**Kick-off: remote-controlled police dog**

Our retail customers want a toy for children of six and up: a police dog that drives, turns its head, blinks, dances, barks and fires two suction darts from a launcher on its back. It comes with an infrared handset.

**Volume and cost.** 100,000 a year, at 14 dollars ex works.

**Our trade.** We are a toy moulder with hand assembly. Moulds open in one straight pull, with a slide or two at most. Nobody on the line sets angles or measures.

**The dog**
- At most 300 mm long, 200 mm wide and 280 mm high in any pose. Dog and handset with cells weigh at most 1.0 kg, which sets the carton.
- Drives at 0.2 m/s or more, and turns on smooth hard floors.
- Turns its head at least 30° each way.
- The child aims the launcher by hand in any direction, and at least 10° upward.
- Runs 15 minutes on a charge, and recharges from 5 V USB within 2 hours.

**The handset**
- 19 commands, each with its own key; two AA cells; reach 5 m.
- At most 140 x 75 x 35 mm.

**Safety and abuse**
- EN 71-1 and EN 62115 apply. Battery covers open only with a tool, and their screws stay on the cover.
- Darts are at least 57 mm long and carry at most 0.08 J each.
- The launcher must not fire pencils or nails that a child pushes in.
- Children will twist legs, wheels and head while the drives stand still or run. Nothing may break or lose its setting.
- Fixed trim stays on under a 90 N pull.

Use is indoors, on floors with some dust and hair.

Please come back with a layout, the sums behind it, and an honest list of what still needs testing.

---

**What the brief comes down to**

The dog alone comes to 795 g, so it weighs 7.8 N. Three loads size it: skidding round in a turn, lifting the chest on its legs, and a child's hands on the joints.

**Moving and turning**

1. **Wheels in the paws.** Legs that truly step need a swing and a lift each, so eight drives. That can't meet 14 dollars. I put a 50 mm wheel in each paw and drive the rear two. The legs swing in pairs for show.

2. **Steering by the rear wheels.** Steered front wheels would add a motor and a linkage. Instead the rear wheels run against each other and the front ones skid. The front wheels are hard acetal, with a friction of about 0.25; the rear ones wear TPE tyres.
   - Standing, the wheelbase is 132 mm. With an estimated 60% of the weight in front, each rear tyre must push 4.7 x 0.25 x 132 / 94 = 1.65 N, or 0.041 N m. The drive is rated at 0.033.
   - So the hips first swing the rear wheels 26° forward. The wheelbase falls to 94 mm and the load in front to about 55%, 4.3 N. That brings the push down to 1.07 N and the torque to 0.027 N m.

3. **One gearbox, five times.** Shoulders, hips, neck and both rear wheels share one design, so one set of moulds makes 500,000 a year. This is the main choice that cost decides.
   - A size 130 motor drives three module 0.5 stages of 9 to 38 teeth: (38/9)³ = 75:1. Two stages would give about 0.008 N m at the wheel; four would crawl at about 0.05 m/s.
   - The output is 0.033 N m rated, at 85 rpm, and 0.06 at the current limit.
   - Case and cover are PA6, the gears acetal.

4. **A clutch in every gearbox.** Two springy acetal arms catch in two of twelve notches inside the output gear and slip when a child forces the joint. I estimate 0.1 N m, still to be measured. The hub beyond the clutch is keyed to the axle's flat and, at shoulders and hips, carries the home magnet, so a slip doesn't lose home.

**Legs, waist and head**

5. **Cranks in slots.** One axle works both shoulders, another both hips. Crank pins run in channels on the journals that carry the legs. Throws of 3.24 and 4.28 mm at a 12.5 mm offset give swings of ±15° and ±20°.
   - At mid-swing the front hub lies 33 mm ahead of the shoulder: 4.7 N x 33 mm = 0.155 N m there. The slow stroke gives 0.033 x 15.7 / 3.24 = 0.16 N m rated, and 0.29 at the current limit, which covers the longer lever farther forward, so that stroke lifts the chest.
   - Stops 0.4° beyond the swing take a push from above off the cranks. The crank axles are hardened.
   - Flats clock the cranks, so nobody sets an angle.

6. **Waist from the shoulder axle.** An eccentric and a link sway the rump by ±10°, without a sixth gearbox.

7. **Neck drive inside the head.** The shoulder drive fills the chest. The head's own gearbox walks a 12-tooth pinion round a fixed 36-tooth gear, for 0.09 N m rated and 170°/s. The travel is ±35°.

8. **Eyes on one bar.** Both eyes are one moulding, worked by a small bought gear motor: one turn, one blink.

**A launcher meant to fire only its own darts**

9. **Endless turning.** A stop would be cheaper, but 20 N at the muzzle, 42 mm out, puts 0.84 N m on it. I take a six-way slip ring in a hollow post. A forked arm on a rib holds its rotor, so the leads aren't twisted. O-rings give friction in turn and tilt.

10. **A pin in each bore.** A fixed pin leaves a ring 1.6 to 1.9 mm wide for the hollow dart. A pencil can't reach the plunger.

11. **Spring.** The wire is 0.5 mm, on a 7.1 mm mean diameter, with 6.5 coils: 79,000 x 0.5⁴ / (8 x 7.1³ x 6.5) = 0.27 N/mm. The force falls from 4.8 to 0.8 N over 15 mm, which is 0.04 J. With only 4.5 coils active it would be 0.06 J.

12. **One cam, two latches.** Each half turn of a second gear motor trips one latch.

**Power, leads and handset**

13. **Cell.** A 3.7 V, 400 mAh cell lies under the rump. Five drives at 0.42 A, trip motor 0.22, eye motor 0.31 and speaker 0.25 make 2.9 A, under the 3 A fuse only while the 3 V electronics draw less than 0.1 A, which is still to be added up. Leads run through the hollow hip journals, waist ball, neck and turret post to keyed plugs on the chest board.

14. **Infrared.** The receiver looks up through a dark PC cap over the waist. It sees the handset best from the sides, since chest and head shade it in front, and rump and launcher behind.

15. **Handset.** A silicone keypad with 19 carbon pills works straight on the board, with no separate switches to buy.

**How the pieces are made**
- Shells and trim: moulded ABS, mostly with 1.5 mm walls. The seams of chest, rump and head run through the axes of legs and neck, so half-round seats close round the journals. Most windows are shaped so that cavity and core meet in them; slides remain where holes, bosses or recesses lie across the pull.
- Gears, leg cranks, journals, latches, plungers and wheels: moulded acetal, which runs without bearings.
- Dart cups: TPE moulded over ABS stems.
- Axles: cut from wire, with flats or knurls.
- Bought: motors, cell, speaker, slip ring, sensors, O-rings, screws.

**Order of assembly**
1. Speaker and board into the lower chest; cell and lower rump onto its tongue.
2. Hip drive, then the rear legs, with their leads plugged in.
3. Shoulder drive, which covers those sockets.
4. Launcher, built onto the upper rump; plug in and close.
5. Head with neck and collar onto the upper chest; plug in and close.
6. Front legs, then the handset.

For service, the thigh inlays peel off to reach their screws. Cemented trim doesn't come off.

**Check against the brief**
- Size: met. 273 mm long; 175 wide, or about 185 with the rump swayed; about 250 high with the head turned, when one ear rises.
- Mass: met, 905 g of 1,000, with an estimated 110 for handset and cells.
- Speed: met by calculation at the cell's nominal 3.7 V, 85 rpm x π x 50 mm = 0.22 m/s; near the end of a charge to be tested.
- Turning on hard floors: torque met; grip to be tested, also on dust: 1.07 N on a tyre that carries 1.75 N takes a friction of 0.61, and if it slips the TPE must be softer. Carpet will turn badly, the price of skid steering.
- Head: met, 35° each way.
- Launcher: tilt met, 14°. Aiming in any direction is missed: it turns without end, but within about 45° of straight ahead the dog's head is in the darts' way. Firing over the helmet would take a much taller post and a top-heavy dog. Question to the buyer, to be answered before the launcher's moulds are cut: can the launcher do without that sector?
- Running time: to be tested; 15 minutes allows a mean of 1.6 A.
- Charging: to be tested; 0.4 Ah at 0.3 A is 1.3 hours plus the taper.
- Handset: size met, 120 x 67 x 29 mm over keys and screw heads; 19 keys and two AA cells met; reach to be tested.
- Battery covers: opening only with a tool is met; waisted screws are held by nylon washers, whose grip is to be tested.
- Darts: length met, 59 mm; energy met by calculation, 0.04 to 0.06 J against 0.08.
- Foreign objects: pencils are stopped. Nails are missed: thin ones and thin refills, up to 1.6 mm, fit the ring and reach the plunger, which fires them; thicker ones may bend the pin aside, to be tested. Before the dog can be released, each barrel needs a lock that frees the plunger for a dart but never for nails or refills, even several at once, and trials with them have to prove it. The model doesn't have these locks yet.
- Forcing by hand: to be tested, above all the clutch's slip torque, and the leg cranks near their dead centres, where the clutch can't protect them. The eyes have no clutch, and their fork is loaded hardest near the ends of its stroke. Pins, axles, fork and neck stop must first be worked out for a child's pull.
- 90 N pull, EN 71-1 and EN 62115 as a whole: to be tested. The thigh inlays' film is made to peel, so they need a fixing that holds and still opens with a tool.
- Cost: not costed; parts and labour must be priced before moulds are ordered. The shared gearbox, skid steering and one-pull moulds serve it; the slip ring and the locks that the barrels still need work against it.
- Volume: not shown. For a million cluster gears a year and the hand assembly, cavities, cycle times and line times have to be worked out.
- Moulds: slides have yet to be counted mould by mould, two at most.
- Dust and hair: not shown. Hair can wind onto the axles in the open paws; to be tested, with guards to be added if they bind.
- Other weak spots: all four wheel axles run directly in ABS; the first gear pin has a seat of little more than 1 mm in the case, with the cover holding its other end; the slip ring's drag and flat need checking on a sample.

design.py (build123d, millimetres) builds the pieces and their assembly, and ends with product, the parts list, where each made piece names the folder of its shop programs. Its other words: bodies: what moves as one, the first standing still; joins: how the copies of a body hold; joints: a tree, each at 0 in the pose drawn; flexible: thin and springy; stops: copies that meet at the end of a range; loops: pins that close a linkage; couples: gears, screws, belts and cables; followers: pushed along until they touch; rolls: how it runs on the floor; springs: their two ends; cables: drawn only; order: each copy with the way it comes from, and how far; show: about six seconds of the product at work; along: threaded on before the wire is fixed; beside: lies by the product; yearly: how many are made in a year; spec: the ratings, loads, sizes and flows of such a product; drives: what moves each axis; tools: tool points with their payload. Part 1 of 5:

FILE: design.py
"""Remote-controlled police dog toy. It looks along -y, and its left side is +x."""

import math
from functools import cache

from build123d import *


# ---------------------------------------------------------------- Moulding and screws
WALL = 1.5
THIN = 1.1  # ribs and tubes
DRAFT = 1.5
RIB_DRAFT = 0.6
SHUT_OFF, NOTCH_LEAN = 4, 3  # the lean of an opening in which the mould's halves shut on each other: inside, and where it shows
CORNER_R, ROOT_R = 0.8, 0.5  # inside corners between walls, and at the foot of a step or a fin
PLAY = 0.2  # between pieces that move on each other
TIGHT = 0.08  # interference of an acetal hub on its axle
GEAR_PLAY = 0.1  # in the gears' bores, and to each side of them
NYLON_PLAY = 0.3  # of the clutch hub in the gear case, whose bore closes as it takes up water
CEMENT = 0.1  # play of a peg that is cemented in
PINION_FORM, WHEEL_FORM = (0.95, 0.04), (1, 0.18)  # addendum and backlash, in modules
SCREW_HOLE, PILOT, PILOT_DEPTH = 2.6, 1.8, 8  # for 2.3 thread-forming screws
BOSS_D, WELL_D, WELL_FLOOR, SPIGOT = 4.5, 5.0, 2.2, 0.8
SPIGOT_PLAY, SPIGOT_CLEAR = 0.15, 0.3  # where the spigots locate a shell, and where pins do
PEG_D = 2.5

WHEEL_R, WHEEL_HALF = 25, 6
SHOULDER, HIP = (2, 109), (91, 105)
FRONT_HUB, REAR_HUB = (-15, WHEEL_R), (117, WHEEL_R)
FRONT_X, REAR_X = 54, 47  # middle planes of the paws
STRUT_LEAN, THIGH_LEAN, THIGH_LONG = 16, 31, 29
WAIST_Y, WAIST_SWING = 48, 10
FRONT_SWING, FRONT_BIAS = 15, 11  # to each side of a line so far ahead of the standing pose, which keeps the claws off the floor
REAR_SWING, REAR_BIAS = 20, 6  # likewise, so that the rear wheels come under the body for turning
HEAD_CENTRE, NECK_LEAN, NECK_SWING, HEAD_TURN = (0, -39.5, 191), 25, 35, 30
TURRET_Y, BARREL_Z, TURRET_TURN, LAUNCHER_TILT = 80, 168, 32, 14
TAIL_CENTRE, TAIL_R = (0, 148, 132), 14

# ---------------------------------------------------------------- Body; rows are (height, half width, front, back, widest line, fullness in front and behind)
CHEST_UP = ((0, 32, -38, 38, 0, 2.7, 3.4), (10, 31, -37, 37.5, 0, 2.7, 3.2), (20, 28.5, -34, 35.5, 0, 2.5, 2.7), (28, 25, -27, 31.5, 2, 2.3, 2.3),
            (35, 19, -16, 25, 4, 2.1, 2), (40, 11, -4, 18, 7, 2, 2), (41.5, 4, 3, 11, 7, 2, 2))
CHEST_DOWN = (CHEST_UP[0], (10, 31.5, -37.6, 37.6, 0, 2.7, 3.4), (20, 30.3, -36.6, 36.5, 0, 2.8, 3.1), (28, 27.5, -33, 33.5, 0, 2.8, 2.7), (34, 23, -25, 28, 1, 2.6, 2.4), (37.5, 16, -17, 20, 1, 2.3, 2.2), (38.5, 6, -5, 7, 1, 2, 2))
RUMP_UP = ((0, 28, 58.5, 124, 91, 3, 2.6), (12, 27.5, 59, 123, 91, 2.9, 2.6), (24, 25.5, 62, 120.5, 91, 2.6, 2.5), (33, 21, 66.5, 115, 90, 2.3, 2.3),
           (39, 14, 73, 106, 89, 2.1, 2.1), (41.5, 5, 82, 94, 88, 2, 2))
RUMP_DOWN = (RUMP_UP[0], (12, 27.5, 59, 123.5, 91, 2.9, 2.6), (22, 26, 61, 121.5, 91, 2.8, 2.7), (28, 23.5, 63.5, 118.5, 91, 2.8, 2.8), (32, 20, 66.5, 115.5, 91, 3, 3))
SHOULDER_BOSS_R, SHOULDER_BOSS_X, HIP_BOSS_R, HIP_BOSS_X = 29, 38.5, 29, 31.5
BALL_R, BALL_GAP, BALL_FLAT, BALL_MOUTH, TONGUE_R, TONGUE_WALL = 26.5, 0.6, 24.5, 17.3, 13, 2.2  # the waist
BREASTPLATE, PLATE_DOWN, PLATE_UP = (-18, 18, -41, -20, 5), 24, 13
SOUND_BOX, SOUND_BOX_DOWN = (-12, 12, -15, 15, 4), 45
TAB_Z, TAB_W, TAB_H, TAB_FRONT = 89, 22, 6.5, -43
SEAM_W, SEAM_DEPTH, SEAM_END = 0.6, 0.2, -23  # lines across the chest and along the muzzles
TURRET_SEAT_D, TURRET_SEAT_Z = 21, 149
COLLAR_R, COLLAR_TOP, COLLAR_SEAT, COLLAR_LOW = 31, -52, -61, -70  # along the neck, from the head's centre
COLLAR_HEM = ((-90, -62.9), (-70, -62.6), (-60, -63.4), (-48, -66), (-32, -67.2), (-20, -65.6), (-8, -63.4),
              (8, -62.6), (22, -63.8), (36, -65.2), (50, -62.6), (62, -60.7), (75, -60.7), (90, -60.7))  # (bearing, height) round the left side
NECK_BASE_R, NECK_R, HEAD_FLOOR = 22, 16, -45

# ---------------------------------------------------------------- Legs; outlines are circles (y, z, radius) about the hub
FRONT_PAW = [(-35, 7, 6), (-23, -12, 6), (0, -2, 12), (6, 20, 7), (-14, 30, 7), (-30, 17, 8)]
FRONT_CHEEK = [(-10, 27, 6), (8, 17, 6), (20, 23.5, 5.5), (3, 32.5, 13)]
FRONT_INSTEP = [(-36, 15.5, 4), (-20, 14, 4), (-12, 26, 4), (-17.5, 35, 4), (-31.5, 22.5, 5)]
FRONT_STRAP = [(-22, 20, 3), (-14, 19, 3), (-11, 28, 3.2), (-16.5, 33.5, 3.2), (-25, 26.3, 3.2)]
FRONT_TOE = [(-33, 6.5, 6), (-22, -10.5, 6), (-12, 0, 6), (-24, 15, 6)]
REAR_PAW = [(-35, 14, 8), (-35, 3, 7), (-25, -7, 7), (2, 2, 8), (21, 36, 7), (-11, 55, -26), (-24, 22.5, 8)]
REAR_TOE = [(-34, 11, 6), (-34, 3, 6), (-24.5, -6, 6), (-14, 2, 6), (-22, 12, 6)]
HEEL_LEAN = 34
HEEL = [(10, -6.6, 7), (39.6, -6.6, 7), (48.3, 7.1, 6.5), (10, 6.6, 7)]  # along the heel and across it
HEEL_PANEL, HEEL_BARS = (22, 40, -9.3, 0, 2), (31, 35.5)
PAW_HALF, HEEL_HALF, CHEEK_HALF, INSTEP_HALF, PAW_EDGE = 17, 21, 14.5, 8.5, 4.5
DRUM_R, DRUM_HALF, HUB_CAP_R, HUB_CAP_H, HUB_CAP_LEAN = 22, 27.5, 17, 6, 42
ANKLE_PIN, ANKLE_PIN_R = (3, 26), 3.5
FRONT_CLAWS, REAR_CLAWS = (-26.3, -8), (-29.8, 0)  # middle of the claws' root
CLAW_W, CLAW_PITCH, CLAW_H, CLAW_LONG = 7.2, 8.2, 22, 18.7
STRUT_W, STRUT_HALF, STRUT_SCREW = 26, 6, (0, -34)
DRUM_HOLE_R, DRUM_HOLE_TURN, DRUM_HOLE_D = 17, 128, 4  # beside the front paws' inner hub caps
SHOULDER_R, SHOULDER_IN, CAP_H, CAP_BUTTON_R = 26.5, 41.5, 19, 18
THIGH_R, KNEE_R, THIGH_IN, THIGH_SEAM, THIGH_OUT, THIGH_EDGE = 23.5, 22.5, 37, 40.8, 58, 10
THIGH_DISC_R, THIGH_BOSS_R, THIGH_BOSS_H, INLAY_R, INLAY_END = 10.5, 16, 2.5, 8, 31
THIGH_VENTS, THIGH_VENT_X, THIGH_VENT_FLOOR = (-14, -20, -26), 16.5, 13.6
SADDLE_T, SADDLE_HALF, SADDLE_SPAN, KNEE_MOUTH = 3, 9, 42, 37  # the black saddle between thigh and paw

# ---------------------------------------------------------------- Head; the face's rows run forward, square to the neck
FACE_ROWS = ((0, 41.5, -46, 44, 0, 2.3, 2.3), (10, 41.2, -45.6, 43.6, 0, 2.3, 2.3), (20, 40.3, -44, 41.6, 0, 2.3, 2.3), (28, 39, -40, 38.8, -1, 2.3, 2.4),
             (35, 37, -34.5, 34.2, -2, 2.4, 2.6), (41, 34.5, -29, 27.5, -4, 2.5, 2.6), (46, 32.5, -26, 20.5, -5, 2.6, 2.3), (50, 31, -24.5, 16.8, -6, 2.7, 2.1),
             (56, 29, -22.3, 14.6, -6, 2.7, 2.1), (63, 25.5, -18.3, 12.3, -5, 2.6, 2.1), (69, 19, -12.5, 8, -3, 2.4, 2.1), (72, 10, -7.2, 2.8, -2, 2.1, 2),
             (73, 3.5, -4, -0.4, -2, 2, 2))
SKULL_ROWS = (FACE_ROWS[0], (10, 40.3, -45.3, 42, 0, 2.3, 2.2), (20, 36.5, -42, 36.5, -1, 2.2, 2.1), (30, 29, -35, 27, -3, 2.1, 2.1), (38, 18.5, -24, 14, -4, 2, 2), (42, 6, -10, 1, -4, 2, 2))
HELMET_ROWS = ((-35, 46.5, -55, 49.5, 0, 2.6, 2.2), (-16, 46, -54.5, 49, 0, 2.6, 2.2), (0, 45.4, -53.5, 48, 0, 2.6, 2.2), (12, 44.2, -52, 45, -1, 2.55, 2.2),
               (22, 41, -49, 40.5, -2, 2.45, 2.2), (32, 35, -41.5, 33, -3, 2.25, 2.1), (40, 25.5, -30.5, 23, -4, 2.1, 2), (45, 14, -18, 10, -4, 2, 2),
               (46.7, 5, -9, 1, -4, 2, 2))
RIM = ((-90, 21.5), (-76, 21.5), (-62, 21.5), (-49, 19), (-38, 11), (-29, -2), (-20, -16),
       (-8, -26.5), (9, -29.5), (28, -27.5), (50, -23), (72, -20), (90, -19))  # (bearing, height) round the left side
RIM_D, BAND_HALF, BAND_PROUD, HELMET_WALL = 6, 20, 1.2, 1.2
POD_GROOVE_R, POD_GROOVE_SPAN, POD_GROOVE_W, POD_GROOVE_DEPTH = 31.5, (-6, 24), 4.4, 0.3  # curves round the back of each pod
POD_CENTRE, POD_R, POD_X, POD_DISC_R, POD_DISC_H, POD_SCREW_R = (6, 0), 26, 50.5, 16.5, 3.5, 20
EAR_LEAN, EAR_LONG, EAR_ROOT, EAR_W, EAR_IN, EAR_OUT = 17, 52, 11, 31, 36, 47
EYE_X, EYE_AXIS, EYE_R, EYE_WALL, EYE_INNER, EYE_GAP, EYE_SHUT = 17, (-33, 2), 14.5, 1.3, 5.5, 1.3, 70
EYE_WINDOW, EYE_WINDOW_HALF, EYE_RIM_R = (19.3, 20.5), (12, 10), 0.3  # on the face
BROW_UP, BROW_SLANT, BROW_LONG, BROW_W, PUPIL_DOWN, PUPIL_R = 28, 13, 18, 4.2, 10, 6
NOSE_AT, NOSE_LEAN = (-58, -18.5), 36
NOSE_ROWS = ((-9, 20.5, -13, 13, 0, 2.1, 2.1), (0, 20, -12.6, 12.6, 0, 2.1, 2.1), (5, 18.5, -11.6, 11.6, 0, 2.1, 2.1), (10, 13.8, -8.8, 8.8, 0, 2, 2),
             (12.7, 7.5, -4.8, 4.8, 0, 2, 2), (13.5, 3, -2, 2, 0, 2, 2))
JAW_AT, JAW_LEAN = (-20.5, -41), 60
JAW_ROWS = ((-14, 24.5, -12.5, 10.5, 5, 2.2, 4), (0, 24, -12, 10.2, 5, 2.2, 4), (12, 22.5, -11.3, 9.9, 5, 2.2, 4), (20, 18.8, -9, 9.7, 4, 2.1, 4),
            (26, 12, -4, 9.2, 3.5, 2, 3.2), (28.4, 6, -0.5, 7.3, 3.5, 2, 2.3), (29, 2, 2.1, 4.9, 3.5, 2, 2))
SMILE, SMILE_DEPTH = [(25.6, -25, 0.6), (32.6, -21.2, 0.9)], 0.45  # the crease at the mouth's corner
TONGUE_HALF, TONGUE_ROOT, TONGUE_TIP, TONGUE_BED = 14.5, 7.4, 23, 7.4

# ---------------------------------------------------------------- Launcher, about the middle of its barrels' plane over the post
BARREL_X, BARREL_R, BARREL_FRONT = 19, 16.3, -21
CASE, CASE_HALF_H = (-35.5, 35.5, -12, 39), 16.8
MUZZLE_R, MUZZLE_TIP, MUZZLE_MOUTH_R = 15.5, -42, 12
SIGHTS_Y, SIDE_PANEL_Y = (-7.5, -1.5), (5, 29)  # lugs on the case's top, and framed panels on its shoulders
GUN_X, GUN_R, GUN_FRONT, GUN_BACK = 45.5, 7, 3, 41
DART_TIP, DART_CUP_R, DART_NECK_R = -56, 6.2, 3.8

# ---------------------------------------------------------------- Gearbox: z runs along its axle from the middle of what houses it, x toward its motor
MODULE, PINION_TEETH, WHEEL_TEETH, SHIFT = 0.5, 9, 38, 0.35
STAGE = MODULE * (PINION_TEETH + WHEEL_TEETH) / 2
STAGE_RATIO = WHEEL_TEETH / PINION_TEETH
MOTOR_AT = 3 * STAGE
BOX_HALF, BOX_END, BOX_BASE, BOX_TOP, BOX_WALL = 11.4, 44, 6.6, 16.6, 1.3
OUTPUT_W, GEAR_W, PINION_W, GEAR_PLANES, PINION_Z = 3.2, 1.5, 2.7, (8.1, 11.7, 13.6), 12.4  # undersides of the output, slow and fast gears
BOX_SCREWS = ((-8.8, 8.8), (37.5, -5.6))
AXLE_D, AXLE_FLAT, AXLE_CHAMFER, GEAR_PIN_D, GEAR_PIN_LONG, GEAR_PIN_FEET = 3, 2.3, 0.3, 2, 10, (6.6, 7.6)  # the flat clocks all that a driven axle carries
AXLE_ENDS, DRIVE_AXLE_ENDS, FRONT_AXLE_ENDS, WHEEL_KNURL = (-20.7, 20.7), (-11, 21), (-11, 11), (-4, 4)
DRIVE_FLAT_FROM = AXLE_CHAMFER - WHEEL_HALF
CLUTCH_W, CLUTCH_R, CLUTCH_ARM, CLUTCH_ARM_SPAN, CLUTCH_JOURNALS = 2.3, 7, (5, 6.8), 120, (5.8, 5)  # two springy arms inside the output gear, which slip when the axle is forced
CLUTCH_ARM_END, CLUTCH_TAPER, CLUTCH_ROOT_R, CLUTCH_SPOKE_HALF = 135, 0.7, 0.9, 2.2  # an arm's inside is off centre, so that it thins toward its end
CLUTCH_NOTCHES, CLUTCH_DEPTH, CLUTCH_TIP, CLUTCH_RAMP = 12, 0.4, 0.5, 63  # a tooth is square on the side that pulls its arm, and a ramp on the side that pushes it
MAGNET_D, MAGNET_H, MAGNET_AT, HALL, HALL_LEAD, HALL_PITCH, HALL_GAP = 3, 2, (0, 4.6), (4, 3, 1.5), 2.5, 1.27, 0.5  # a Hall switch, TO-92S, tells when a magnet is at home
MOTOR_D, MOTOR_FLATS, MOTOR_LONG, MOTOR_CAP, MOTOR_FRONT, MOTOR_SHAFT = 20.1, 15.1, 25, 5, 10, 2  # size 130

# ---------------------------------------------------------------- Gear motor N20, from its data sheet
N20_W = 12  # width
N20_H = 10  # thickness over the flats
N20_GEARS = 9  # gearbox length
N20_CAN = 15  # motor length behind the gearbox
N20_BACK = 27  # length behind the front, terminals included
N20_SHAFT = 3  # shaft diameter
N20_FLAT = 2.5  # shaft over its flat
N20_SHAFT_L = 10  # shaft length from the front
N20_BOSS = 4  # boss round the shaft, diameter
N20_BOSS_H = 0.8  # boss height
N20_APART = 9  # the two M1.6 threads, centre to centre

# ---------------------------------------------------------------- Leg and waist drive
CRANK_OFFSET, CRANK_PIN_D, CRANK_IN, CRANK_OUT = 12.5, 4.8, 17.1, 21.7
FRONT_CRANK_R, REAR_CRANK_R = (round(CRANK_OFFSET * math.sin(math.radians(swing)), 2) for swing in (FRONT_SWING, REAR_SWING))
FRONT_HOME, REAR_HOME = (bias + math.degrees(math.asin(CRANK_OFFSET * math.sin(math.radians(bias)) / r)) for bias, r in ((FRONT_BIAS, FRONT_CRANK_R), (REAR_BIAS, REAR_CRANK_R)))  # the cranks, with the dog standing
FLAT_TURN = FRONT_HOME - 180  # where the clutch hub's flat faces, with its magnet at MAGNET_AT
HIP_TURN = REAR_HOME - FLAT_TURN  # the hips' hub and Hall switch stand so much further round
CHANNEL_R, CHANNEL_END, STOP_MARGIN = 3.9, CRANK_OFFSET + REAR_CRANK_R + PLAY, 0.4  # a leg's stops lie so many degrees beyond its swing
JOURNAL_D, JOURNAL_FLANGE, JOURNAL_END, JOURNAL_SCREW_R, LEAD_HOLE = 22, 26.1, 42.5, 7.3, 7
AXLE_RIB_X, LINK_X, LINK_W, WAIST_STUD, WAIST_STUD_D = -16.05, -12.6, 2, (-14.6, 45), 3
THROW, SHEAVE_R, SHEAVE_TURN = 2.5, 5.2, 80
PIVOT_D, WINDOW_D, WAIST_CAP_R, WAIST_STOP = 9, 5.2, 7.5, (9.3, 10.8, 17.5, 29.3, 12.5)

# ---------------------------------------------------------------- Fastenings and fittings
CHEST_SCREWS = [(x, SHOULDER[0] + y) for x in (-31.6, 31.6) for y in (-18, 18)]
RUMP_SCREWS = [(-16.5, 54), (16.5, 54), (-8, 115.2)]
HEAD_SCREWS = [(-15.5, 34.6), (15.5, 34.6), (-25, -29.5), (25, -29.5)]
LAUNCHER_SCREWS = [(-29, -5), (29, -5), (-28, 31.5), (28, 31.5)]
FRONT_PAW_SCREWS, REAR_PAW_SCREW = [(-32, 8.5), (20, 23.5)], (-32, 16)
STRUT_TOP, STRUT_END, STRUT_HOLE_X, STRUT_HOLES_Y, CAP_PEG = -11, -59, 6.5, (-17, -52), (0, 18)
KNEE_ANCHORS, THIGH_SCREWS, THIGH_PEG = [(-23.5, 21.5), (4.3, 29.3)], [(0, -21), (0, -31)], (0, 17.5)
HUB_PEG_R, CLAW_EAR = 12.5, (14.6, 0.5, 5.5, 1.4)
NECK_SCREW_Y, NECK_JOURNAL_R, NECK_GEAR_SCREW_X = 11.5, 11, 6
NECK_MODULE, NECK_TEETH, NECK_PINION_TEETH, NECK_SHIFT, NECK_GEAR_TOP, NECK_BOX_U = 0.6, 36, 12, 0.3, -35, -7.4
NECK_STOP, NECK_LUG_HALF, NECK_BEARING_U, NECK_MAGNET_Y = 37, 2, -33.6, 6.6
NECK_MAGNET_Z = NECK_GEAR_TOP - 0.9 - MAGNET_H
NECK_BOX_SCREW, WASHER_HEAD_D = (-5, NECK_BOX_U - BOX_BASE + 2.7), 8
TOUCH_PAD, TOUCH_SOCKET, TOUCH_UP, TOUCH_SUNK = (15, 11, 1), (6, 4, 3.2), 38, 1.2  # touch module under the helmet's brow
NECK_STAGE = NECK_MODULE * (NECK_TEETH + NECK_PINION_TEETH) / 2
BLINK_OFFSET, BLINK_PIN_D, EYE_BAR_D, EYE_MOTOR_X, FORK_X, EYE_SCREWS_UP = 16, 3, 5, 13, 24.6, (6.5, 12)
FORK_HALF, EYE_CHEEK = 5.2, 2.5  # the cheek is the flat wall by which an eye hangs on the bar
BLINK_R = round(BLINK_OFFSET * math.sin(math.radians(EYE_SHUT / 2)), 2)
HELMET_SCREWS, HELMET_SEAT, NOSE_PEGS, JAW_SCREW, JAW_SEAT, TONGUE_PEGS = [(-9, 3), (9, 3)], 43.7, [(-8, 0), (8, 0)], (0, -3), 0.3, [(-7, 14), (7, 14)]
BOARD_Z, BOARD_T, BOARD_SCREWS, BOARD_POST, MOTOR_POST = 85.2, 1.6, [(-19.5, 4.5), (19.5, 4.5)], (6.5, -23), (-6, -20.75)
BOARD = [(-10.5, -30, 1), (10.5, -30, 1), (22.5, -19, 1), (22.5, 8, 1), (16.7, 10, -1), (14.7, 11.5, 1), (-11.3, 11.5, 1), (-13.3, 10, -1), (-22.5, 8, 1), (-22.5, -19, 1)]
SWITCH_Y, SWITCH_TRAVEL, SPEAKER_D, SPEAKER_Z = -28.75, 2, 28, 76.5
CELL, BAY, BAY_DEPTH, COVER_SCREW_X, SOCKET_W = (20, 37, 7), (-10.5, 10.5, 73, 111, 1.5), 8, 14.6, 8  # cell 702035
LEAD_POCKET, PLUG_WINDOW = (-6.8, 6.8, 69.5, 78, 1), (-5.8, 5.8, 70.3, 77.3, 0.6)  # for the cell's lead, and its JST XH plug of 9.8 x 5.7
DOOR_T = 1.4  # of both battery covers, under their screws
CAPTIVE_LONG, CAPTIVE_WAIST, CAPTIVE_WAIST_D = 12, 6.5, 1.6
KEEPER_D, KEEPER_BORE, KEEPER_T = 4, 1.9, 0.4  # a nylon washer, pushed over the thread onto the waist, keeps each screw on its cover
TAIL_PEG_D, TAIL_SEAT_Y, TAIL_FLOOR = 5, 123, 3
POST_D, POST_HEAD_D, POST_FOOT, TRUNNION_Z, TRUNNION_D, SADDLE_X, SLIP_RING_D = 16, 19, 132.75, -11, 4, 11.1, 12.4
RETAINER_H, RETAINER_BORE, RING_CORD, TURRET_RING_GAP, TILT_RING_GAP = 3, 15.3, 1.5, 1.25, 1.2  # O-rings, squeezed for friction; the turret's is greased
STUB_D, STUB_LONG, STUB_FLAT, STUB_SHOULDER = 5, 9.9, 4.5, 1  # the slip ring's rotor, whose flat ends so far below the capsule
TORQUE_ARM_LONG, TORQUE_ARM_T, TORQUE_ARM_END_R, TORQUE_ARM_SLIT, TORQUE_ARM_LEAD_IN = 25, 2.5, 2.5, 1.2, 0.3
TORQUE_RIB_AT, TORQUE_RIB_PLAY, TORQUE_RIB_ROOM = 20, 0.5, 1  # behind the turret's axis; the arm's fork floats on it, across and along
DART_LONG, DART_BORE, DART_FLOOR, DART_GRIP = 59, 6.2, 1.2, 0.2  # EN 71-1 asks 57 mm of a suction dart
BORE_D, BORE_OD, PLUNGER_D, PLUNGER_FLANGE, STROKE, OVERTRAVEL = 8.7, 12, 8.4, 10, 15, 1
PLUNGER_NOSE, BORE_BACK = DART_TIP + DART_LONG, PLUNGER_FLANGE - STROKE
GUARD_D, GUARD_COLLAR_D, GUARD_COLLAR_T, SPRING_SEAT = 5.9, 9.4, 1.2, 18.6  # a fixed pin fills each bore, so that only the hollow dart reaches the plunger
DART_SPRING, LATCH_SPRING = (0.5, 7.6, 6.5, 25), (0.3, 3.6, 9, 13.5)  # wire, outside, coils, free length
LATCH_PIVOT, LATCH_ARM, LATCH_TAIL_Y, LATCH_T, LATCH_SEAT_X = (14.3, 24), (8.7, 11.5), 33.2, 3, 22
TRIP_MOTOR_Y, CAM_R, CAM_W, CAM_LIFT, CAM_MAGNET_R = 27, 5.4, 3, 1.3, 4.2
GUN_TAB, NOSE_TAB, PUPIL_TAB = (9, 25), (1.8, 4.6), (1.6, 3)
# On the main board. Leads that come with or after the shoulder drive have their sockets in the open well to the right of its gearbox and behind its motor.
SOCKETS = {**{name: (5.4 * k - 13.5, 1.2) for k, name in enumerate(("shoulder", "neck", "trip", "hip", "right wheel", "left wheel"))},
           **{name: (6.7 * k - 13.3, 5.6) for k, name in enumerate(("touch", "neck home", "eyes home", "hip home"))},
           **{name: (6.7 * k - 8.5, 10) for k, name in enumerate(("receiver", "trip home"))},
           "shoulder home": (-20.5, -2), "eyes": (-21.2, -8.2), "charge": (-21.3, -14.6), "cell": (19.9, -4.2), "speaker": (12, 10)}

# ---------------------------------------------------------------- Remote control
REMOTE_SIDE = [(18.5, -56, 4), (29.5, -45, 4), (25, -30, -3), (25, 30, -3), (29.5, 45, 4), (18.5, 56, 4)]
REMOTE = [*REMOTE_SIDE, (0, 50, -4), *((-x, y, r) for x, y, r in REMOTE_SIDE[::-1]), (0, -50, -4)]
REMOTE_FRONT, REMOTE_BACK, REMOTE_BORDER, REMOTE_AT, REMOTE_TURN = 6, 18.5, 3.6, (40, -200), 45
REMOTE_GRIPS, REMOTE_STUDS = (-21, 21), [(25.3, 45.5), (19, 51.8)]
PAD_CENTRE, KEY_COLUMNS, KEY_ROWS, LAST_KEY_Y = 19.5, (-10.3, 0, 10.3), (-14.5, -22.5, -30.5), -38.5
REMOTE_SCREWS = [(x, y) for x in (-20, 20) for y in (-46, 46)]
REMOTE_BOARD, REMOTE_PEGS, KEY_WINDOW = (-19.4, 19.4, -44, 42, 7), [(-17.3, 3), (17.3, -3)], (-16.3, 16.3, -42.7, 35.5, 2)
KEY_WEB, KEY_WEB_T, KEY_PILL_D, KEY_PILL_T, KEY_TRAVEL = 0.65, 0.55, 3, 0.7, 0.4
AA_BAY, AA_X, AA_LONG, DOOR_SCREWS = (-14.8, 14.8, -28, 28, 1), 7.3, 50.3, [(0, -32), (0, 32)]  # two AA cells
REMOTE_PADS_Y = 36.5  # where the leads meet the board

# ---------------------------------------------------------------- Modelling aids
def polar(radius, angle, centre=(0, 0)):
    return centre[0] + radius * math.cos(math.radians(angle)), centre[1] + radius * math.sin(math.radians(angle))


def slope(angle):
    return math.tan(math.radians(angle))


def outline(circles, inset=0.0):
    """The face inside a belt that runs anticlockwise round circles (x, y, radius); a negative radius is a hollow."""
    circles = [(Vector(x, y), r - inset) for x, y, r in circles]
    if len(circles) == 1:
        return Face(Wire.make_circle(circles[0][1], Plane(circles[0][0])))
    pairs = list(zip(circles, circles[1:] + circles[:1]))
    outward = [math.degrees(math.atan2((b - a).Y, (b - a).X) - math.acos((p - q) / (b - a).length)) for (a, p), (b, q) in pairs]
    edges = []
    for ((a, p), (b, q)), before, after in zip(pairs, outward[-1:] + outward[:-1], outward):
        turn = (after - before) % 360 - (360 if p < 0 else 0)
        edges.append(Edge.make_three_point_arc(*(a + Vector(polar(p, before + turn * k / 2)) for k in range(3))))
        edges.append(Edge.make_line(a + Vector(polar(p, after)), b + Vector(polar(q, after))))
    return Face(Wire(edges))


def oblong(x0, x1, y0, y1, r):
    """Circles for the outline of a rectangle with round corners."""
    return [(x0 + r, y0 + r, r), (x1 - r, y0 + r, r), (x1 - r, y1 - r, r), (x0 + r, y1 - r, r)]


def pad(circles, top, edge=0.0, inset=0.0, base=0.0, draft=DRAFT):
    """An outline extruded with draft from base to top, its top edge rounded; inset gives the room inside a wall."""
    if top < base:
        return pad(circles, -top, edge, inset, -base, draft).mirror(Plane.XY)
    with BuildPart() as block:
        extrude(outline(circles, inset).moved(Pos(0, 0, base)), top - inset - base, dir=(0, 0, 1), taper=draft)
        if edge - inset > 0.25:
            fillet(block.faces().sort_by(Axis.Z)[-1].edges(), edge - inset)
    return block.part.solid()


def post(at, d, tip, root, draft=RIB_DRAFT):
    """A round boss, or the pin that forms a hole, along z: d across at its tip and growing to its root."""
    plane = Plane((*at, tip), x_dir=(0.8, 0.6, 0), z_dir=(0, 0, 1 if root > tip else -1))
    length = abs(root - tip)
    return Solid.make_cone(d / 2, d / 2 + length * slope(draft), length, plane) if draft else Solid.make_cylinder(d / 2, length, plane)


def hole(at, d, z0, z1):
    return post(at, d, z0, z1, 0)


def brick(x0, x1, y0, y1, z0, z1):
    return Solid.make_box(abs(x1 - x0), abs(y1 - y0), abs(z1 - z0), Plane((min(x0, x1), min(y0, y1), min(z0, z1))))


def rib(x0, x1, y0, y1, tip, root, draft=RIB_DRAFT):
    """A rib, or the blade that forms a pocket, along z: the rectangle is its tip, and it grows to its root."""
    (x0, x1), (y0, y1) = sorted((x0, x1)), sorted((y0, y1))
    rims = [Wire.make_polygon([(x0 - g, y0 - g, z), (x1 + g, y0 - g, z), (x1 + g, y1 + g, z), (x0 - g, y1 + g, z)]) for g, z in ((0, tip), (abs(root - tip) * slope(draft), root))]
    sides = [Face(Wire.make_polygon([a.position_at(0), a.position_at(1), b.position_at(1), b.position_at(0)])) for a, b in zip(rims[0].edges(), rims[1].edges())]
    return Solid(Shell([*sides, *map(Face, rims)])).fix()


def turned(points):
    """A body of revolution about z through (radius, z) points; a third number rounds that corner."""
    with BuildPart() as body:
        with BuildSketch(Plane.XZ) as section:
            with BuildLine():
                Polyline([p[:2] for p in points], close=True)
            make_face()
            for r, z, radius in (p for p in points if len(p) > 2 and p[2] > 0.15):
                fillet(min(section.vertices(), key=lambda v: math.hypot(v.X - r, v.Y - z)), radius)
        revolve(axis=Axis.Z)
    return body.part.solid().rotate(Axis.Z, 37)


def faired(rows, count):
    """Rows at even steps, on curves that pass through the given ones and never overshoot them."""
    steps = [math.hypot(b[0] - a[0], max(abs(v - u) for u, v in zip(a[1:4], b[1:4]))) for a, b in zip(rows, rows[1:])]
    rates = [[(v - u) / h for u, v in zip(a, b)] for a, b, h in zip(rows, rows[1:], steps)]
    slopes = [rates[0], *([2 * p * q / (p + q) if p * q > 0 else 0 for p, q in zip(a, b)] for a, b in zip(rates, rates[1:])), rates[-1]]
    out = []
    for i in range(count):
        s, k = i * sum(steps) / (count - 1), 0
        while k < len(steps) - 1 and s > steps[k]:
            s, k = s - steps[k], k + 1
        t, h = s / steps[k], steps[k]
        out.append([(1 + 2 * t) * (1 - t) ** 2 * a + t * (1 - t) ** 2 * h * p + t * t * (3 - 2 * t) * b + t * t * (t - 1) * h * q for a, b, p, q in zip(rows[k], rows[k + 1], slopes[k], slopes[k + 1])])
    return out


def on_row(row, angle):
    """The point of a dome's section in that direction from its middle."""
    z, half, y0, y1, mid, n0, n1 = row
    c, s = polar(1, angle)
    depth, n = (y1 - mid, n1) if s > 0 else (mid - y0, n0)
    full = (abs(c) ** n + abs(s) ** n) ** (-1 / n)
    return Vector(half * c * full, mid + depth * s * full, z)


@cache
def dome(rows, inset=0.0, count=16, around=28):
    """A smooth solid lofted up z through rows (z, half width, y0, y1, y of the widest line, fullness at y0 and at y1: 2 is an ellipse); inset gives the room inside a wall."""
    grid = [[on_row(row, 90 + 360 * k / around) for k in range(around)] for row in faired(rows, count)]
    wires = []
    for i, ring in enumerate(grid):
        below, above = grid[max(i - 1, 0)], grid[min(i + 1, count - 1)]
        points = [p - (ring[(k + 1) % around] - ring[k - 1]).cross(above[k] - below[k]).normalized() * inset for k, p in enumerate(ring)]
        if i in (0, count - 1):
            points = [Vector(p.X, p.Y, ring[0].Z - (inset if i else 0)) for p in points]
        wires.append(Wire([Edge.make_spline(points, periodic=True, parameters=list(range(around + 1)))]))
    return Solid.make_loft(wires)


def united(first, *others):
    return first.fuse(*others).solid() if others else first


def eased(shape, t, radius=CORNER_R):
    """Drawn in by a whole wall, a shape is the room inside a shell: that has its corners rounded, all but those in the seam."""
    return shape.fillet(radius, [edge for edge in shape.edges() if edge.center().Z > 0.1]) if t >= WALL else shape


def hollow(room, *features):
    """Hollows the shell in hand, and leaves these bosses and ribs standing in it; they may reach past its seam."""
    cut(room.cut(*features) if features else room)
    proud = [feature & BELOW for feature in features if feature.bounding_box().min.Z < -0.1]
    if proud:
        add(proud)


def toothed(teeth, module, shift=0.0, turn=0.0):
    """The face of an involute gear of 20 degrees, with a tooth on the line at that turn."""
    pitch = module * teeth / 2
    addendum, backlash = PINION_FORM if shift > 0 else WHEEL_FORM
    base, tip, root = pitch * math.cos(math.radians(20)), pitch + module * (addendum + shift), pitch - module * (1.25 - shift)
    involute = lambda r: math.tan(a := math.acos(min(base / r, 1))) - a
    half = lambda r: math.degrees((module * (math.pi / 2 + 2 * shift * slope(20)) - backlash * module) / (2 * pitch) + involute(pitch) - involute(r))
    start = max(base, root)
    flank = [start, (2 * start + tip) / 3, tip]
    edges = []
    for k in range(teeth):
        a = turn + 360 * k / teeth
        up, down = [polar(r, a - half(r)) for r in flank], [polar(r, a + half(r)) for r in flank[::-1]]
        gap = [down[-1], *([polar(root, a + half(start)), polar(root, a + 360 / teeth - half(start))] if root < start else []), polar(start, a + 360 / teeth - half(start))]
        edges += [Edge.make_three_point_arc(*up), Edge.make_line(up[-1], down[0]), Edge.make_three_point_arc(*down), *(Edge.make_line(p, q) for p, q in zip(gap, gap[1:]))]
    return Face(Wire(edges))


def cut(*shapes):
    add(list(shapes), mode=Mode.SUBTRACT)


def tube(at, seat=0.0):
    """What takes a screw's head down to the seam."""
    return post(at, WELL_D + 2 * THIN, seat, seat + 50)


def well(at, seat=0.0):
    return post(at, WELL_D, seat + WELL_FLOOR, seat + 55)


def screw_way(at, seat=0.0, play=SPIGOT_PLAY):
    """The well, the hole under it and the socket that locates the other half's boss."""
    return united(well(at, seat), hole(at, SCREW_HOLE, seat - 1, seat + WELL_FLOOR + 1), hole(at, BOSS_D + play, seat - 1, seat + SPIGOT))


def boss(at, tip=-SPIGOT):
    return post(at, BOSS_D, tip, tip + 60)


def pilot(at, tip=-SPIGOT, depth=PILOT_DEPTH):
    """PILOT across where the thread bites; a negative depth runs downward."""
    return post(at, PILOT - 2 * (abs(depth) - 3) * slope(RIB_DRAFT), tip + depth, tip - math.copysign(1, depth))


def peg(at, tip, root, d=PEG_D, mouth=None):
    """A peg for a hole of d, with a lead-in and play for cement; a long one tapers from the hole's mouth."""
    way = 1 if root > tip else -1
    r = lambda z: (d - CEMENT) / 2 + (0 if mouth is None else (z - mouth) * way * slope(RIB_DRAFT))
    return Pos(*at) * turned([(0, tip), (r(tip) - 0.3, tip), (r(tip + 0.5 * way), tip + 0.5 * way), (r(root), root), (0, root)])


def socket(at, mouth, end, d=PEG_D):
    """The hole for a tapered peg."""
    return post(at, d - 2 * abs(end - mouth) * slope(RIB_DRAFT), end, mouth + math.copysign(1, mouth - end))


def tab(at, size, z0, z1, play=0.0):
    """A flat peg, or its window. In a wall that leans, cavity and core meet in such a window, and it needs no slide."""
    (x, y), (w, l) = at, ((s - play) / 2 for s in size)
    return brick(x - w, x + w, y - l, y + l, z0, z1)


def leaning_hole(frame, d, thick):
    """An upright oblong hole that passes a leaning screw through a wall so thick; the frame lies in the wall's middle."""
    p, n = frame.position, (frame * Pos(0, 0, 1)).position - frame.position
    reach = max((thick * abs(n.Y) - d * (1 - n.Z)) / 2, 0.05)
    return pad([(p.X, p.Y - reach, d / 2), (p.X, p.Y + reach, d / 2)], p.Z + 4, base=p.Z - 4, draft=RIB_DRAFT)


def along_x(y, z, d, x0, x1):
    return Solid.make_cylinder(d / 2, abs(x1 - x0), Plane((min(x0, x1), y, z), x_dir=(0, 0, -1), z_dir=(1, 0, 0)))


def along_y(x, z, d, y0, y1):
    return Solid.make_cylinder(d / 2, abs(y1 - y0), Plane((x, min(y0, y1), z), x_dir=(0, 0, -1), z_dir=(0, 1, 0)))


def notch(x0, x1, y0, y1, depth, draft=RIB_DRAFT):
    """A cut into a half shell from its seam."""
    return rib(x0, x1, y0, y1, depth, -3, draft)


def slab(face, z0, z1):
    return Solid.extrude(face.moved(Pos(0, 0, z0)), (0, 0, z1 - z0))


def flat_bore(mouth, end, turn=0.0, fit=-TIGHT):
    """The hole for an axle whose flat faces that way, with a lead-in at its mouth."""
    r, way = (AXLE_D + fit) / 2, math.copysign(1, end - mouth)
    bore = hole((0, 0), 2 * r, mouth, end).cut(brick(AXLE_FLAT - AXLE_D + r, 5, -5, 5, mouth - way, end + way))
    lead_in = turned([(0, mouth), (r + AXLE_CHAMFER, mouth), (0.4, mouth + way * (r + AXLE_CHAMFER - 0.4)), (0, mouth + way * (r + AXLE_CHAMFER - 0.4))])
    return united(bore, lead_in).rotate(Axis.Z, turn)


def spun(point, angle):
    """A point turned about the origin."""
    return polar(point[1], angle + 90, polar(point[0], angle))


UP, DOWN = (Align.CENTER, Align.CENTER, Align.MIN), (Align.CENTER, Align.CENTER, Align.MAX)
ABOVE, BELOW = brick(-300, 300, -300, 300, 0, 300), brick(-300, 300, -300, 300, -300, 0)

# ---------------------------------------------------------------- Places
def side(x, at=(0, 0), turn=0.0, flip=False):
    """A frame across the dog at x: its own x runs back, y up and z to the left, or to the right if it is flipped."""
    return Plane.YZ.offset(x).location * Pos(*at) * Rot(0, 0, turn) * Rot(0, 180 * flip, 0)


ACROSS = side(0)
FORWARD = Rot(90, 0, 0)  # its own z runs forward, y up
KNEE = polar(THIGH_LONG, THIGH_LEAN - 90, HIP)
ALONG_HEEL = Rot(0, 0, 90 - HEEL_LEAN)
CHEST, RUMP = Pos(0, 0, SHOULDER[1]), Pos(0, 0, HIP[1])
NECK = Pos(HEAD_CENTRE) * Rot(NECK_LEAN, 0, 0)
HEAD = NECK * Rot(0, 0, HEAD_TURN)
FACE = HEAD * FORWARD
UPRIGHT = Rot(-NECK_LEAN - 90, 0, 0)  # the helmet's frame within the face's
HELMET = FACE * UPRIGHT
NOSE = UPRIGHT * Pos(0, *NOSE_AT) * Rot(90 - NOSE_LEAN, 0, 0)
JAW = UPRIGHT * Pos(0, *JAW_AT) * Rot(90 + JAW_LEAN, 0, 0)
LAUNCHER = Pos(0, TURRET_Y, BARREL_Z) * Rot(0, 0, TURRET_TURN)
EYES = UPRIGHT * Pos(0, *EYE_AXIS) * Rot(90 - BROW_UP, 0, 0)  # z runs through the brows
BLINK = UPRIGHT * Pos(0, *EYE_AXIS) * Rot(90 - BROW_UP + EYE_SHUT / 2, 0, 0) * Pos(0, 0, -BLINK_OFFSET)  # the eye motor's axis
EYE_U, EYE_F = EYES.position.Y, EYES.position.Z
PUPILS = [Pos(x, 0) * Rot(BROW_UP + PUPIL_DOWN, 0, 0) for x in (EYE_X, -EYE_X)]
BROWS = [Pos(s * EYE_X, 0) * Rot(0, 0, s * BROW_SLANT) for s in (1, -1)]
TONGUE = Pos(0, TONGUE_BED) * Rot(-90, 0, 0) * Rot(0, 0, 180)  # within the jaw's frame


# ---------------------------------------------------------------- Outer shapes; t draws each one in by that much
def barrel(radius, reach, edge, t):
    """The upper half of a boss that runs across the body, its end faces leaning in for draft."""
    r, x, rim = radius - t, reach - t, (edge - t) * (t < WALL)
    drum = ACROSS * turned([(0, -x), (r, -x, rim), (r, x, rim), (0, x)]).rotate(Axis.Z, -127)
    return eased(drum & rib(-x + 0.6, x - 0.6, -r - 2, r + 2, r + 1, 0, 1), t, edge - t)


def waist_ball(radius, flat, rise=0.0):
    """The half of the waist's ball above z = 0; its middle lies at rise."""
    with BuildPart() as ball:
        with BuildSketch(Plane.XZ):
            with Locations((0, rise)):
                Circle(radius)
            if rise > 0:
                Rectangle(radius, rise, align=(Align.MIN, Align.MIN))
            Rectangle(radius + 1, flat + rise, align=(Align.MIN, Align.MIN), mode=Mode.INTERSECT)
        revolve(axis=Axis.Z)
    return Pos(0, WAIST_Y) * ball.part.solid().rotate(Axis.Z, -90)


def waist_rise(upper):
    return (HIP[1] - SHOULDER[1]) * (1 if upper else -1)

@cache
def chest_skin(upper, t=0.0):
    """Half of the chest, from its seam outward, with the tongue that reaches over the waist."""
    parts = [dome(CHEST_UP if upper else CHEST_DOWN, t), Pos(0, SHOULDER[0]) * barrel(SHOULDER_BOSS_R, SHOULDER_BOSS_X, 3, t), pad(oblong(*BREASTPLATE), PLATE_UP if upper else PLATE_DOWN, 2.5, t, draft=3)]
    if t < WALL:
        reach = pad([(0, WAIST_Y - 14, TONGUE_R), (0, WAIST_Y, TONGUE_R)], 40, 0, t, draft=1)
        parts.append(waist_ball(BALL_R + BALL_GAP + TONGUE_WALL - t, BALL_FLAT + PLAY + TONGUE_WALL - t, waist_rise(upper)) & reach)
    if upper:
        seat = CHEST.inverse() * NECK * Pos(0, 0, COLLAR_SEAT - t)
        shape = united(*parts).cut(seat * ABOVE).solid()
        return shape if t < WALL else shape.fillet(CORNER_R, shape.faces().filter_by(Plane(seat)).edges())
    return united(*parts, pad(oblong(*SOUND_BOX), SOUND_BOX_DOWN, max(1.5, t + CORNER_R), t, base=30, draft=6))


@cache
def rump_skin(upper, t=0.0):
    """Half of the rump with the waist's ball, from its seam outward."""
    ball = waist_ball(BALL_R - t, BALL_FLAT - t)
    return united(dome(RUMP_UP if upper else RUMP_DOWN, t), Pos(0, HIP[0]) * barrel(HIP_BOSS_R, HIP_BOSS_X, 2.5, t), ball)


def drum(t):
    r, z = DRUM_R - t, DRUM_HALF - t
    return turned([(0, 0), (r, 0), (r - 0.5, z - 10, 20), (r - 3, z, max(1.8 - t, CORNER_R)), (0, z)])


@cache
def front_paw_skin(t=0.0):
    return united(pad(FRONT_PAW, PAW_HALF, PAW_EDGE, t), drum(t), pad(FRONT_CHEEK, CHEEK_HALF, 2.5, t), pad(FRONT_INSTEP, INSTEP_HALF, 2, t),
                  pad(FRONT_STRAP, PAW_HALF + 1.2, 2, t), pad(FRONT_TOE, PAW_HALF + 2.2, 4, t))


@cache
def rear_paw_skin(t=0.0):
    return united(pad(REAR_PAW, PAW_HALF, PAW_EDGE + 1.5, t), ALONG_HEEL * pad(HEEL, HEEL_HALF, 3.5, t, draft=1), drum(t), pad(REAR_TOE, PAW_HALF + 2.2, 4, t))


def thigh_outline():
    return [(0, 0, THIGH_R), (0, -THIGH_LONG, KNEE_R)]


@cache
def thigh_skin(t=0.0):
    high = THIGH_OUT - THIGH_SEAM
    body = united(pad(thigh_outline(), high, THIGH_EDGE, t), pad([(0, 0, THIGH_BOSS_R + 1)], high + THIGH_BOSS_H, 1.5, t, base=high - 4, draft=18))
    if t < WALL:
        vents = [pad([(THIGH_VENT_X - 1, y, 1.8), (THIGH_VENT_X + 6, y, 1.8)], THIGH_VENT_FLOOR, 0, base=high + 2, draft=5) for y in THIGH_VENTS]
        return body.cut(*vents).solid()
    return body.cut(rib(THIGH_VENT_X - 3.6, 30, THIGH_VENTS[-1] - 2.6, THIGH_VENTS[0] + 2.6, THIGH_VENT_FLOOR - 1.2, 30)).solid()


def shoulder_cap_skin(t=0.0):
    r, h = SHOULDER_R - t, CAP_H - t
    return turned([(0, 0), (r, 0), (r - 0.4, h - 6, 9 - t), (CAP_BUTTON_R + 0.8 - t / 2, h - 2.6), (CAP_BUTTON_R - 1.2 - t / 2, h, 3 - t), (0, h)])


@cache
def head_skin(front, t=0.0):
    """The face or the skull, from their seam outward, with a flat floor round the neck."""
    floor = HEAD_FLOOR + t
    shape = united(dome(FACE_ROWS if front else SKULL_ROWS, t, 22 if front else 14), along_y(0, 0, 2 * (NECK_R + 1.5 - t), floor - 3, floor + 10) & ABOVE)
    return shape.cut(Pos(0, floor) * Rot(90 - RIB_DRAFT, 0, 0) * ABOVE).solid()


def on_helmet(bearing, height):
    rows = faired(HELMET_ROWS, 400)
    return on_row(min(rows, key=lambda row: abs(row[0] - height)), bearing)


@cache
def rim_path(pairs=7):
    """The left half of the rim's middle line, from the brow to the nape, as pairs of tangent arcs."""
    curve = Edge.make_spline([on_helmet(*spot) for spot in RIM], tangents=[Vector(1, 0, 0), Vector(-1, 0, 0)])
    arcs = []
    for k in range(pairs):
        (p, s), (q, t) = ((curve @ (j / pairs), curve % (j / pairs)) for j in (k, k + 1))
        chord, along = (q - p).length, (q - p).dot(s + t)
        reach = chord ** 2 / (along + math.sqrt(along ** 2 + 2 * (1 - s.dot(t)) * chord ** 2))
        first = Edge.make_tangent_arc(p, s, (p + q + (s - t) * reach) / 2)
        arcs += [first, Edge.make_tangent_arc(first @ 1, first % 1, q)]
    return Wire(arcs)


@cache
def under_rim():
    """All that lies below the middle of the helmet's rim."""
    path = rim_path()
    left = [(path @ (k / 24), (path % (k / 24)).cross(Vector(0, 0, 1)).normalized()) for k in range(25)]
    line = [*left, *((Vector(-p.X, p.Y, p.Z), Vector(-n.X, n.Y, 0)) for p, n in left[-2:0:-1])]
    edges = [Edge.make_spline([p + n * reach for p, n in line], periodic=True, parameters=list(range(len(line) + 1))) for reach in (-7, 13)]
    return Solid.extrude(Face.make_surface_from_curves(*edges), (0, 0, -70))


def rim_bead():
    left = Solid.sweep(Face(Wire.make_circle(RIM_D / 2, Plane(rim_path() @ 0, x_dir=(0, 0.6, -0.8), z_dir=(1, 0, 0)))), rim_path())
    return united(left, left.mirror(Plane.YZ))


def band_wedge(half):
    return rib(-half + 0.6, half - 0.6, -70, 70, 55, -40)


@cache
def helmet_skin(t=0.0):
    """The black shell: a raised band, and sides that lie under the blue covers."""
    band = dome(HELMET_ROWS, t - BAND_PROUD) & band_wedge(BAND_HALF - t)
    return united(dome(HELMET_ROWS, t + HELMET_WALL + PLAY), band)


@cache
def helmet_side_skin(t=0.0):
    pod = pad([(*POD_CENTRE, POD_R)], POD_X, 1.8, t, base=BAND_HALF + 2, draft=2.5)
    return united(ACROSS.inverse() * dome(HELMET_ROWS, t) & Pos(0, 0, BAND_HALF + 0.6) * ABOVE, pod)


def ear_outline():
    r = EAR_W / 2
    return [(3 - r, EAR_ROOT + 3, 3), (r - 3, EAR_ROOT + 3, 3), (0, EAR_LONG - r, r)]


@cache
def launcher_skin(upper, t=0.0):
    x0, x1, y0, y1 = CASE
    h, w, lean = CASE_HALF_H - t, x1 - t, 0.3
    with BuildPart() as case:
        with BuildSketch(Plane.XZ.offset(-y1 - 1)):
            Polygon((-w, 0), (w, 0), (w - lean, 7 - t / 2), (w - 9.5 + t / 2, h), (9.5 - t / 2 - w, h), (lean - w, 7 - t / 2), align=None)
        extrude(amount=y1 - y0 + 2)
        add(pad(oblong(x0 - 2, x1 + 2, y0, y1, 4), CASE_HALF_H + 4, 0, t, draft=2), mode=Mode.INTERSECT)
        if t >= WALL:
            fillet(case.edges().filter_by_position(Axis.Z, 0.1, CASE_HALF_H), CORNER_R)
        ring = FORWARD * turned([(0, -y0 - 4), (BARREL_R - t, -y0 - 4), (BARREL_R - t, -BARREL_FRONT - t), (0, -BARREL_FRONT - t)]).rotate(Axis.Z, -127)
        add([eased(Pos(x, 0) * ring & rib(-50, 50, BARREL_FRONT + t + 0.35, 0, 20, 0, 1), t) for x in (-BARREL_X, BARREL_X)])
        if upper:
            add([pad(oblong(x - 8.5, x + 8.5, y0 + 3, y1 - 12, 2.5), CASE_HALF_H + 2, max(1, t + ROOT_R), t, base=CASE_HALF_H - 4, draft=8) for x in (-BARREL_X + 2, BARREL_X - 2)])
            if t < WALL:
                front, back = SIDE_PANEL_Y
                add([rib(s * (x1 - 8.5), s * (x1 - 3), a + t, b - t, CASE_HALF_H - 2.5 - t, 7, 5) for s in (-1, 1) for a, b in ((-7, -2), SIDE_PANEL_Y)])
                cut(*(rib(s * (x1 - 6.3), s * (x1 - 4.2), front + 1.6 - t, back - 1.6 + t, CASE_HALF_H - 3.3 - t, CASE_HALF_H, 5) for s in (-1, 1)))
                add([rib(s * (BARREL_X - 4) + t, s * (BARREL_X + 3) - t, y + t, y + 2.4 - t, CASE_HALF_H + 3.8 - t, CASE_HALF_H + 1.5, 8) for s in (-1, 1) for y in SIGHTS_Y])
    return case.part.solid()

# ---------------------------------------------------------------- Gearbox, five alike
def box_outline():
    return oblong(-BOX_HALF, BOX_END, -BOX_HALF, BOX_HALF, 3)


def motor_section(grow=0.0):
    """The can of a 130 motor, its flats across x."""
    return outline([(0, 0, MOTOR_D / 2 + grow)]).intersect(outline(oblong(-MOTOR_FLATS / 2 - grow, MOTOR_FLATS / 2 + grow, -20, 20, 1))).faces()[0]


GEAR_TIP = MODULE * (WHEEL_TEETH / 2 + WHEEL_FORM[0] - SHIFT)
MOTOR_BACK = MOTOR_FRONT - MOTOR_LONG + MOTOR_CAP
BOX_FLOOR, BOX_LID = BOX_BASE + BOX_WALL, BOX_TOP - BOX_WALL
GEAR_PINS = [(STAGE, 0), (2 * STAGE, 0)]
CLUSTER_PINION_W = GEAR_PLANES[1] - BOX_FLOOR - GEAR_PLAY


def make_gear_case():
    (x, y), (wide, long, _) = MAGNET_AT, HALL
    with BuildPart() as case:
        add(pad(box_outline(), BOX_LID, base=BOX_BASE, draft=RIB_DRAFT))
        cut(gear_room())
        add(Pos(MOTOR_AT, 0) * slab(motor_section(THIN), BOX_BASE - 2.9, BOX_BASE))  # the motor's collar
        add(post(GEAR_PINS[0], BOSS_D, GEAR_PIN_FEET[0] - THIN, BOX_BASE))
        add([Rot(0, 0, turn) * brick(x + s * (wide + PLAY) / 2, x + s * (wide / 2 + 1.3), y - long / 2, y + long / 2, BOX_BASE - 1, BOX_BASE) for s in (-1, 1) for turn in (0, HIP_TURN)])  # locate the Hall switch
        cut(motor_pocket())
        cut(hole((MOTOR_AT, 0), 6.2, 0, BOX_LID), hole((0, 0), CLUTCH_JOURNALS[0] + NYLON_PLAY, 0, BOX_LID))
        cut(*(hole(at, GEAR_PIN_D - TIGHT / 2, foot, BOX_LID) for at, foot in zip(GEAR_PINS, GEAR_PIN_FEET)), *(pilot(at, BOX_LID, -6.3) for at in BOX_SCREWS))
    return case.part


def motor_pocket():
    return Pos(MOTOR_AT, 0, MOTOR_FRONT) * extrude(motor_section(-0.04), MOTOR_FRONT, dir=(0, 0, -1), taper=-RIB_DRAFT, mode=Mode.PRIVATE)


def gear_room():
    """The inside of the gear case, round the motor's seat, the first gear's spacer and the screws' bosses."""
    room = pad(oblong(1.25 - BOX_HALF, BOX_END - 1.25, 1.25 - BOX_HALF, BOX_HALF - 1.25, 1.8), BOX_FLOOR, BOX_WALL / 4, base=BOX_LID + 0.5, draft=RIB_DRAFT)
    seat = rib(MOTOR_AT - MOTOR_FLATS / 2 - THIN, BOX_END, -BOX_HALF, BOX_HALF, MOTOR_FRONT + BOX_WALL, 0)
    corners = [post(at, BOSS_D + 0.3, BOX_LID + 1, BOX_BASE) for at in BOX_SCREWS]
    return room.cut(seat, post(GEAR_PINS[1], 4.2, GEAR_PLANES[2] - CLUSTER_PINION_W - GEAR_PLAY, BOX_BASE), *corners, rib(BOX_SCREWS[1][0], BOX_END, BOX_SCREWS[1][1], -BOX_HALF, BOX_LID + 1, BOX_BASE))


def make_gear_cover():
    """Its blind bosses keep the gears' pins in: the first locates it, and the second is a slot."""
    pin_tops, seat = [foot + GEAR_PIN_LONG + PLAY for foot in GEAR_PIN_FEET], GEAR_PIN_D + 0.05
    with BuildPart() as cover:
        add(slab(outline(box_outline(), 0.1), BOX_LID, BOX_TOP))
        for at, d, low, neighbour in (((0, 0), 7, GEAR_PLANES[0] + OUTPUT_W + GEAR_PLAY, GEAR_PINS[0]), (GEAR_PINS[0], 5.6, GEAR_PLANES[1] + GEAR_W + GEAR_PLAY, GEAR_PINS[1])):
            add(post(at, d, low, BOX_LID).cut(post(neighbour, 2 * GEAR_TIP + 0.4, BOX_TOP, 0), brick(at[0] + 0.6, BOX_END, -5, 5, 0, BOX_TOP)))  # keeps a gear in its plane
        add([post(at, BOSS_D, top + 1, BOX_TOP) for at, top in zip(GEAR_PINS, pin_tops)])
        cut(hole((0, 0), AXLE_D + GEAR_PLAY, 0, BOX_TOP), hole((MOTOR_AT, 0), MOTOR_SHAFT + 2.5, 0, BOX_TOP))  # the second clears the pinion's gate
        cut(hole(GEAR_PINS[0], seat, 0, pin_tops[0]), slab(outline([(GEAR_PINS[1][0] + s * PLAY / 2, 0, seat / 2) for s in (-1, 1)]), 0, pin_tops[1]))
        cut(*(hole(at, SCREW_HOLE, 0, BOX_TOP) for at in BOX_SCREWS))
    return cover.part


def make_pinion():
    with BuildPart() as pinion:
        extrude(toothed(PINION_TEETH, MODULE, SHIFT), PINION_W, dir=(0, 0, 1))
        Hole((MOTOR_SHAFT - TIGHT / 2) / 2)  # the shaft's knurl bites into it
        chamfer(pinion.edges().filter_by(GeomType.CIRCLE).group_by(Axis.Z)[0].sort_by(SortBy.LENGTH)[-1], 0.2)
    return pinion.part


def make_cluster_gear():
    with BuildPart() as gear:
        extrude(toothed(WHEEL_TEETH, MODULE, -SHIFT), GEAR_W, dir=(0, 0, 1))
        extrude(toothed(PINION_TEETH, MODULE, SHIFT), CLUSTER_PINION_W, dir=(0, 0, -1))
        Hole((GEAR_PIN_D + GEAR_PLAY) / 2)
    return gear.part


def clutch_tooth(turn, grow=0.0):
    """A tooth of the clutch, or the notch that it sits in."""
    root, tip = CLUTCH_ARM[1] - 0.3, CLUTCH_R + CLUTCH_DEPTH
    foot, land = CLUTCH_TIP / 2 + (tip + grow - root) * slope(CLUTCH_RAMP) + grow, CLUTCH_TIP / 2 + grow
    return Face(Wire.make_polygon([spun(p, turn) for p in ((root, -land), (tip + grow, -land), (tip + grow, land), (root, foot))]))


CLUTCH_TEETH = [CLUTCH_ARM_SPAN + turn for turn in (90, 270)]


def make_output_gear():
    """Turns on the clutch hub, whose teeth sit in the notches inside its rim."""
    with BuildPart() as gear:
        extrude(toothed(WHEEL_TEETH, MODULE, -SHIFT), OUTPUT_W, dir=(0, 0, 1))
        with BuildSketch():
            Circle(CLUTCH_R)
            add([clutch_tooth(CLUTCH_TEETH[0] + 360 * k / CLUTCH_NOTCHES, 0.02) for k in range(CLUTCH_NOTCHES)])
        extrude(amount=CLUTCH_W, mode=Mode.SUBTRACT)
        Hole((CLUTCH_JOURNALS[1] + GEAR_PLAY) / 2)
    return gear.part


def make_clutch_hub():
    """Slides on the axle's flat. It carries the magnet, so that home stays true after a slip; the gear and the case's floor shut that in."""
    (inside, outside), (low, high), foot = CLUTCH_ARM, CLUTCH_JOURNALS, BOX_BASE + GEAR_PLAY - GEAR_PLANES[0]
    with BuildSketch() as arm:
        Circle(outside)
        add(clutch_tooth(CLUTCH_TEETH[0]))
        add(Rot(0, 0, 90 + CLUTCH_ARM_END / 2) * sector(GEAR_TIP, CLUTCH_ARM_END / 2), mode=Mode.INTERSECT)
        with Locations(polar(CLUTCH_TAPER, 90 + CLUTCH_ARM_END)):
            Circle(inside, mode=Mode.SUBTRACT)
    with BuildPart() as hub:
        with BuildSketch() as spring:
            add([Rot(0, 0, turn) * arm.sketch for turn in (0, 180)])
            SlotOverall(2 * outside, 2 * CLUTCH_SPOKE_HALF, rotation=90)
            fillet(spring.vertices().sort_by_distance((0, 0, 0))[:2], CLUTCH_ROOT_R)
            Circle(low / 2 + 0.2)
            with Locations(MAGNET_AT):
                Circle((MAGNET_D + 0.05) / 2, mode=Mode.SUBTRACT)
        extrude(amount=CLUTCH_W)
        Cylinder(low / 2, -foot, align=DOWN)  # runs in the case's floor
        Cylinder(high / 2, OUTPUT_W, align=UP)
        cut(flat_bore(foot, OUTPUT_W, FLAT_TURN, 0.04))
    return hub.part
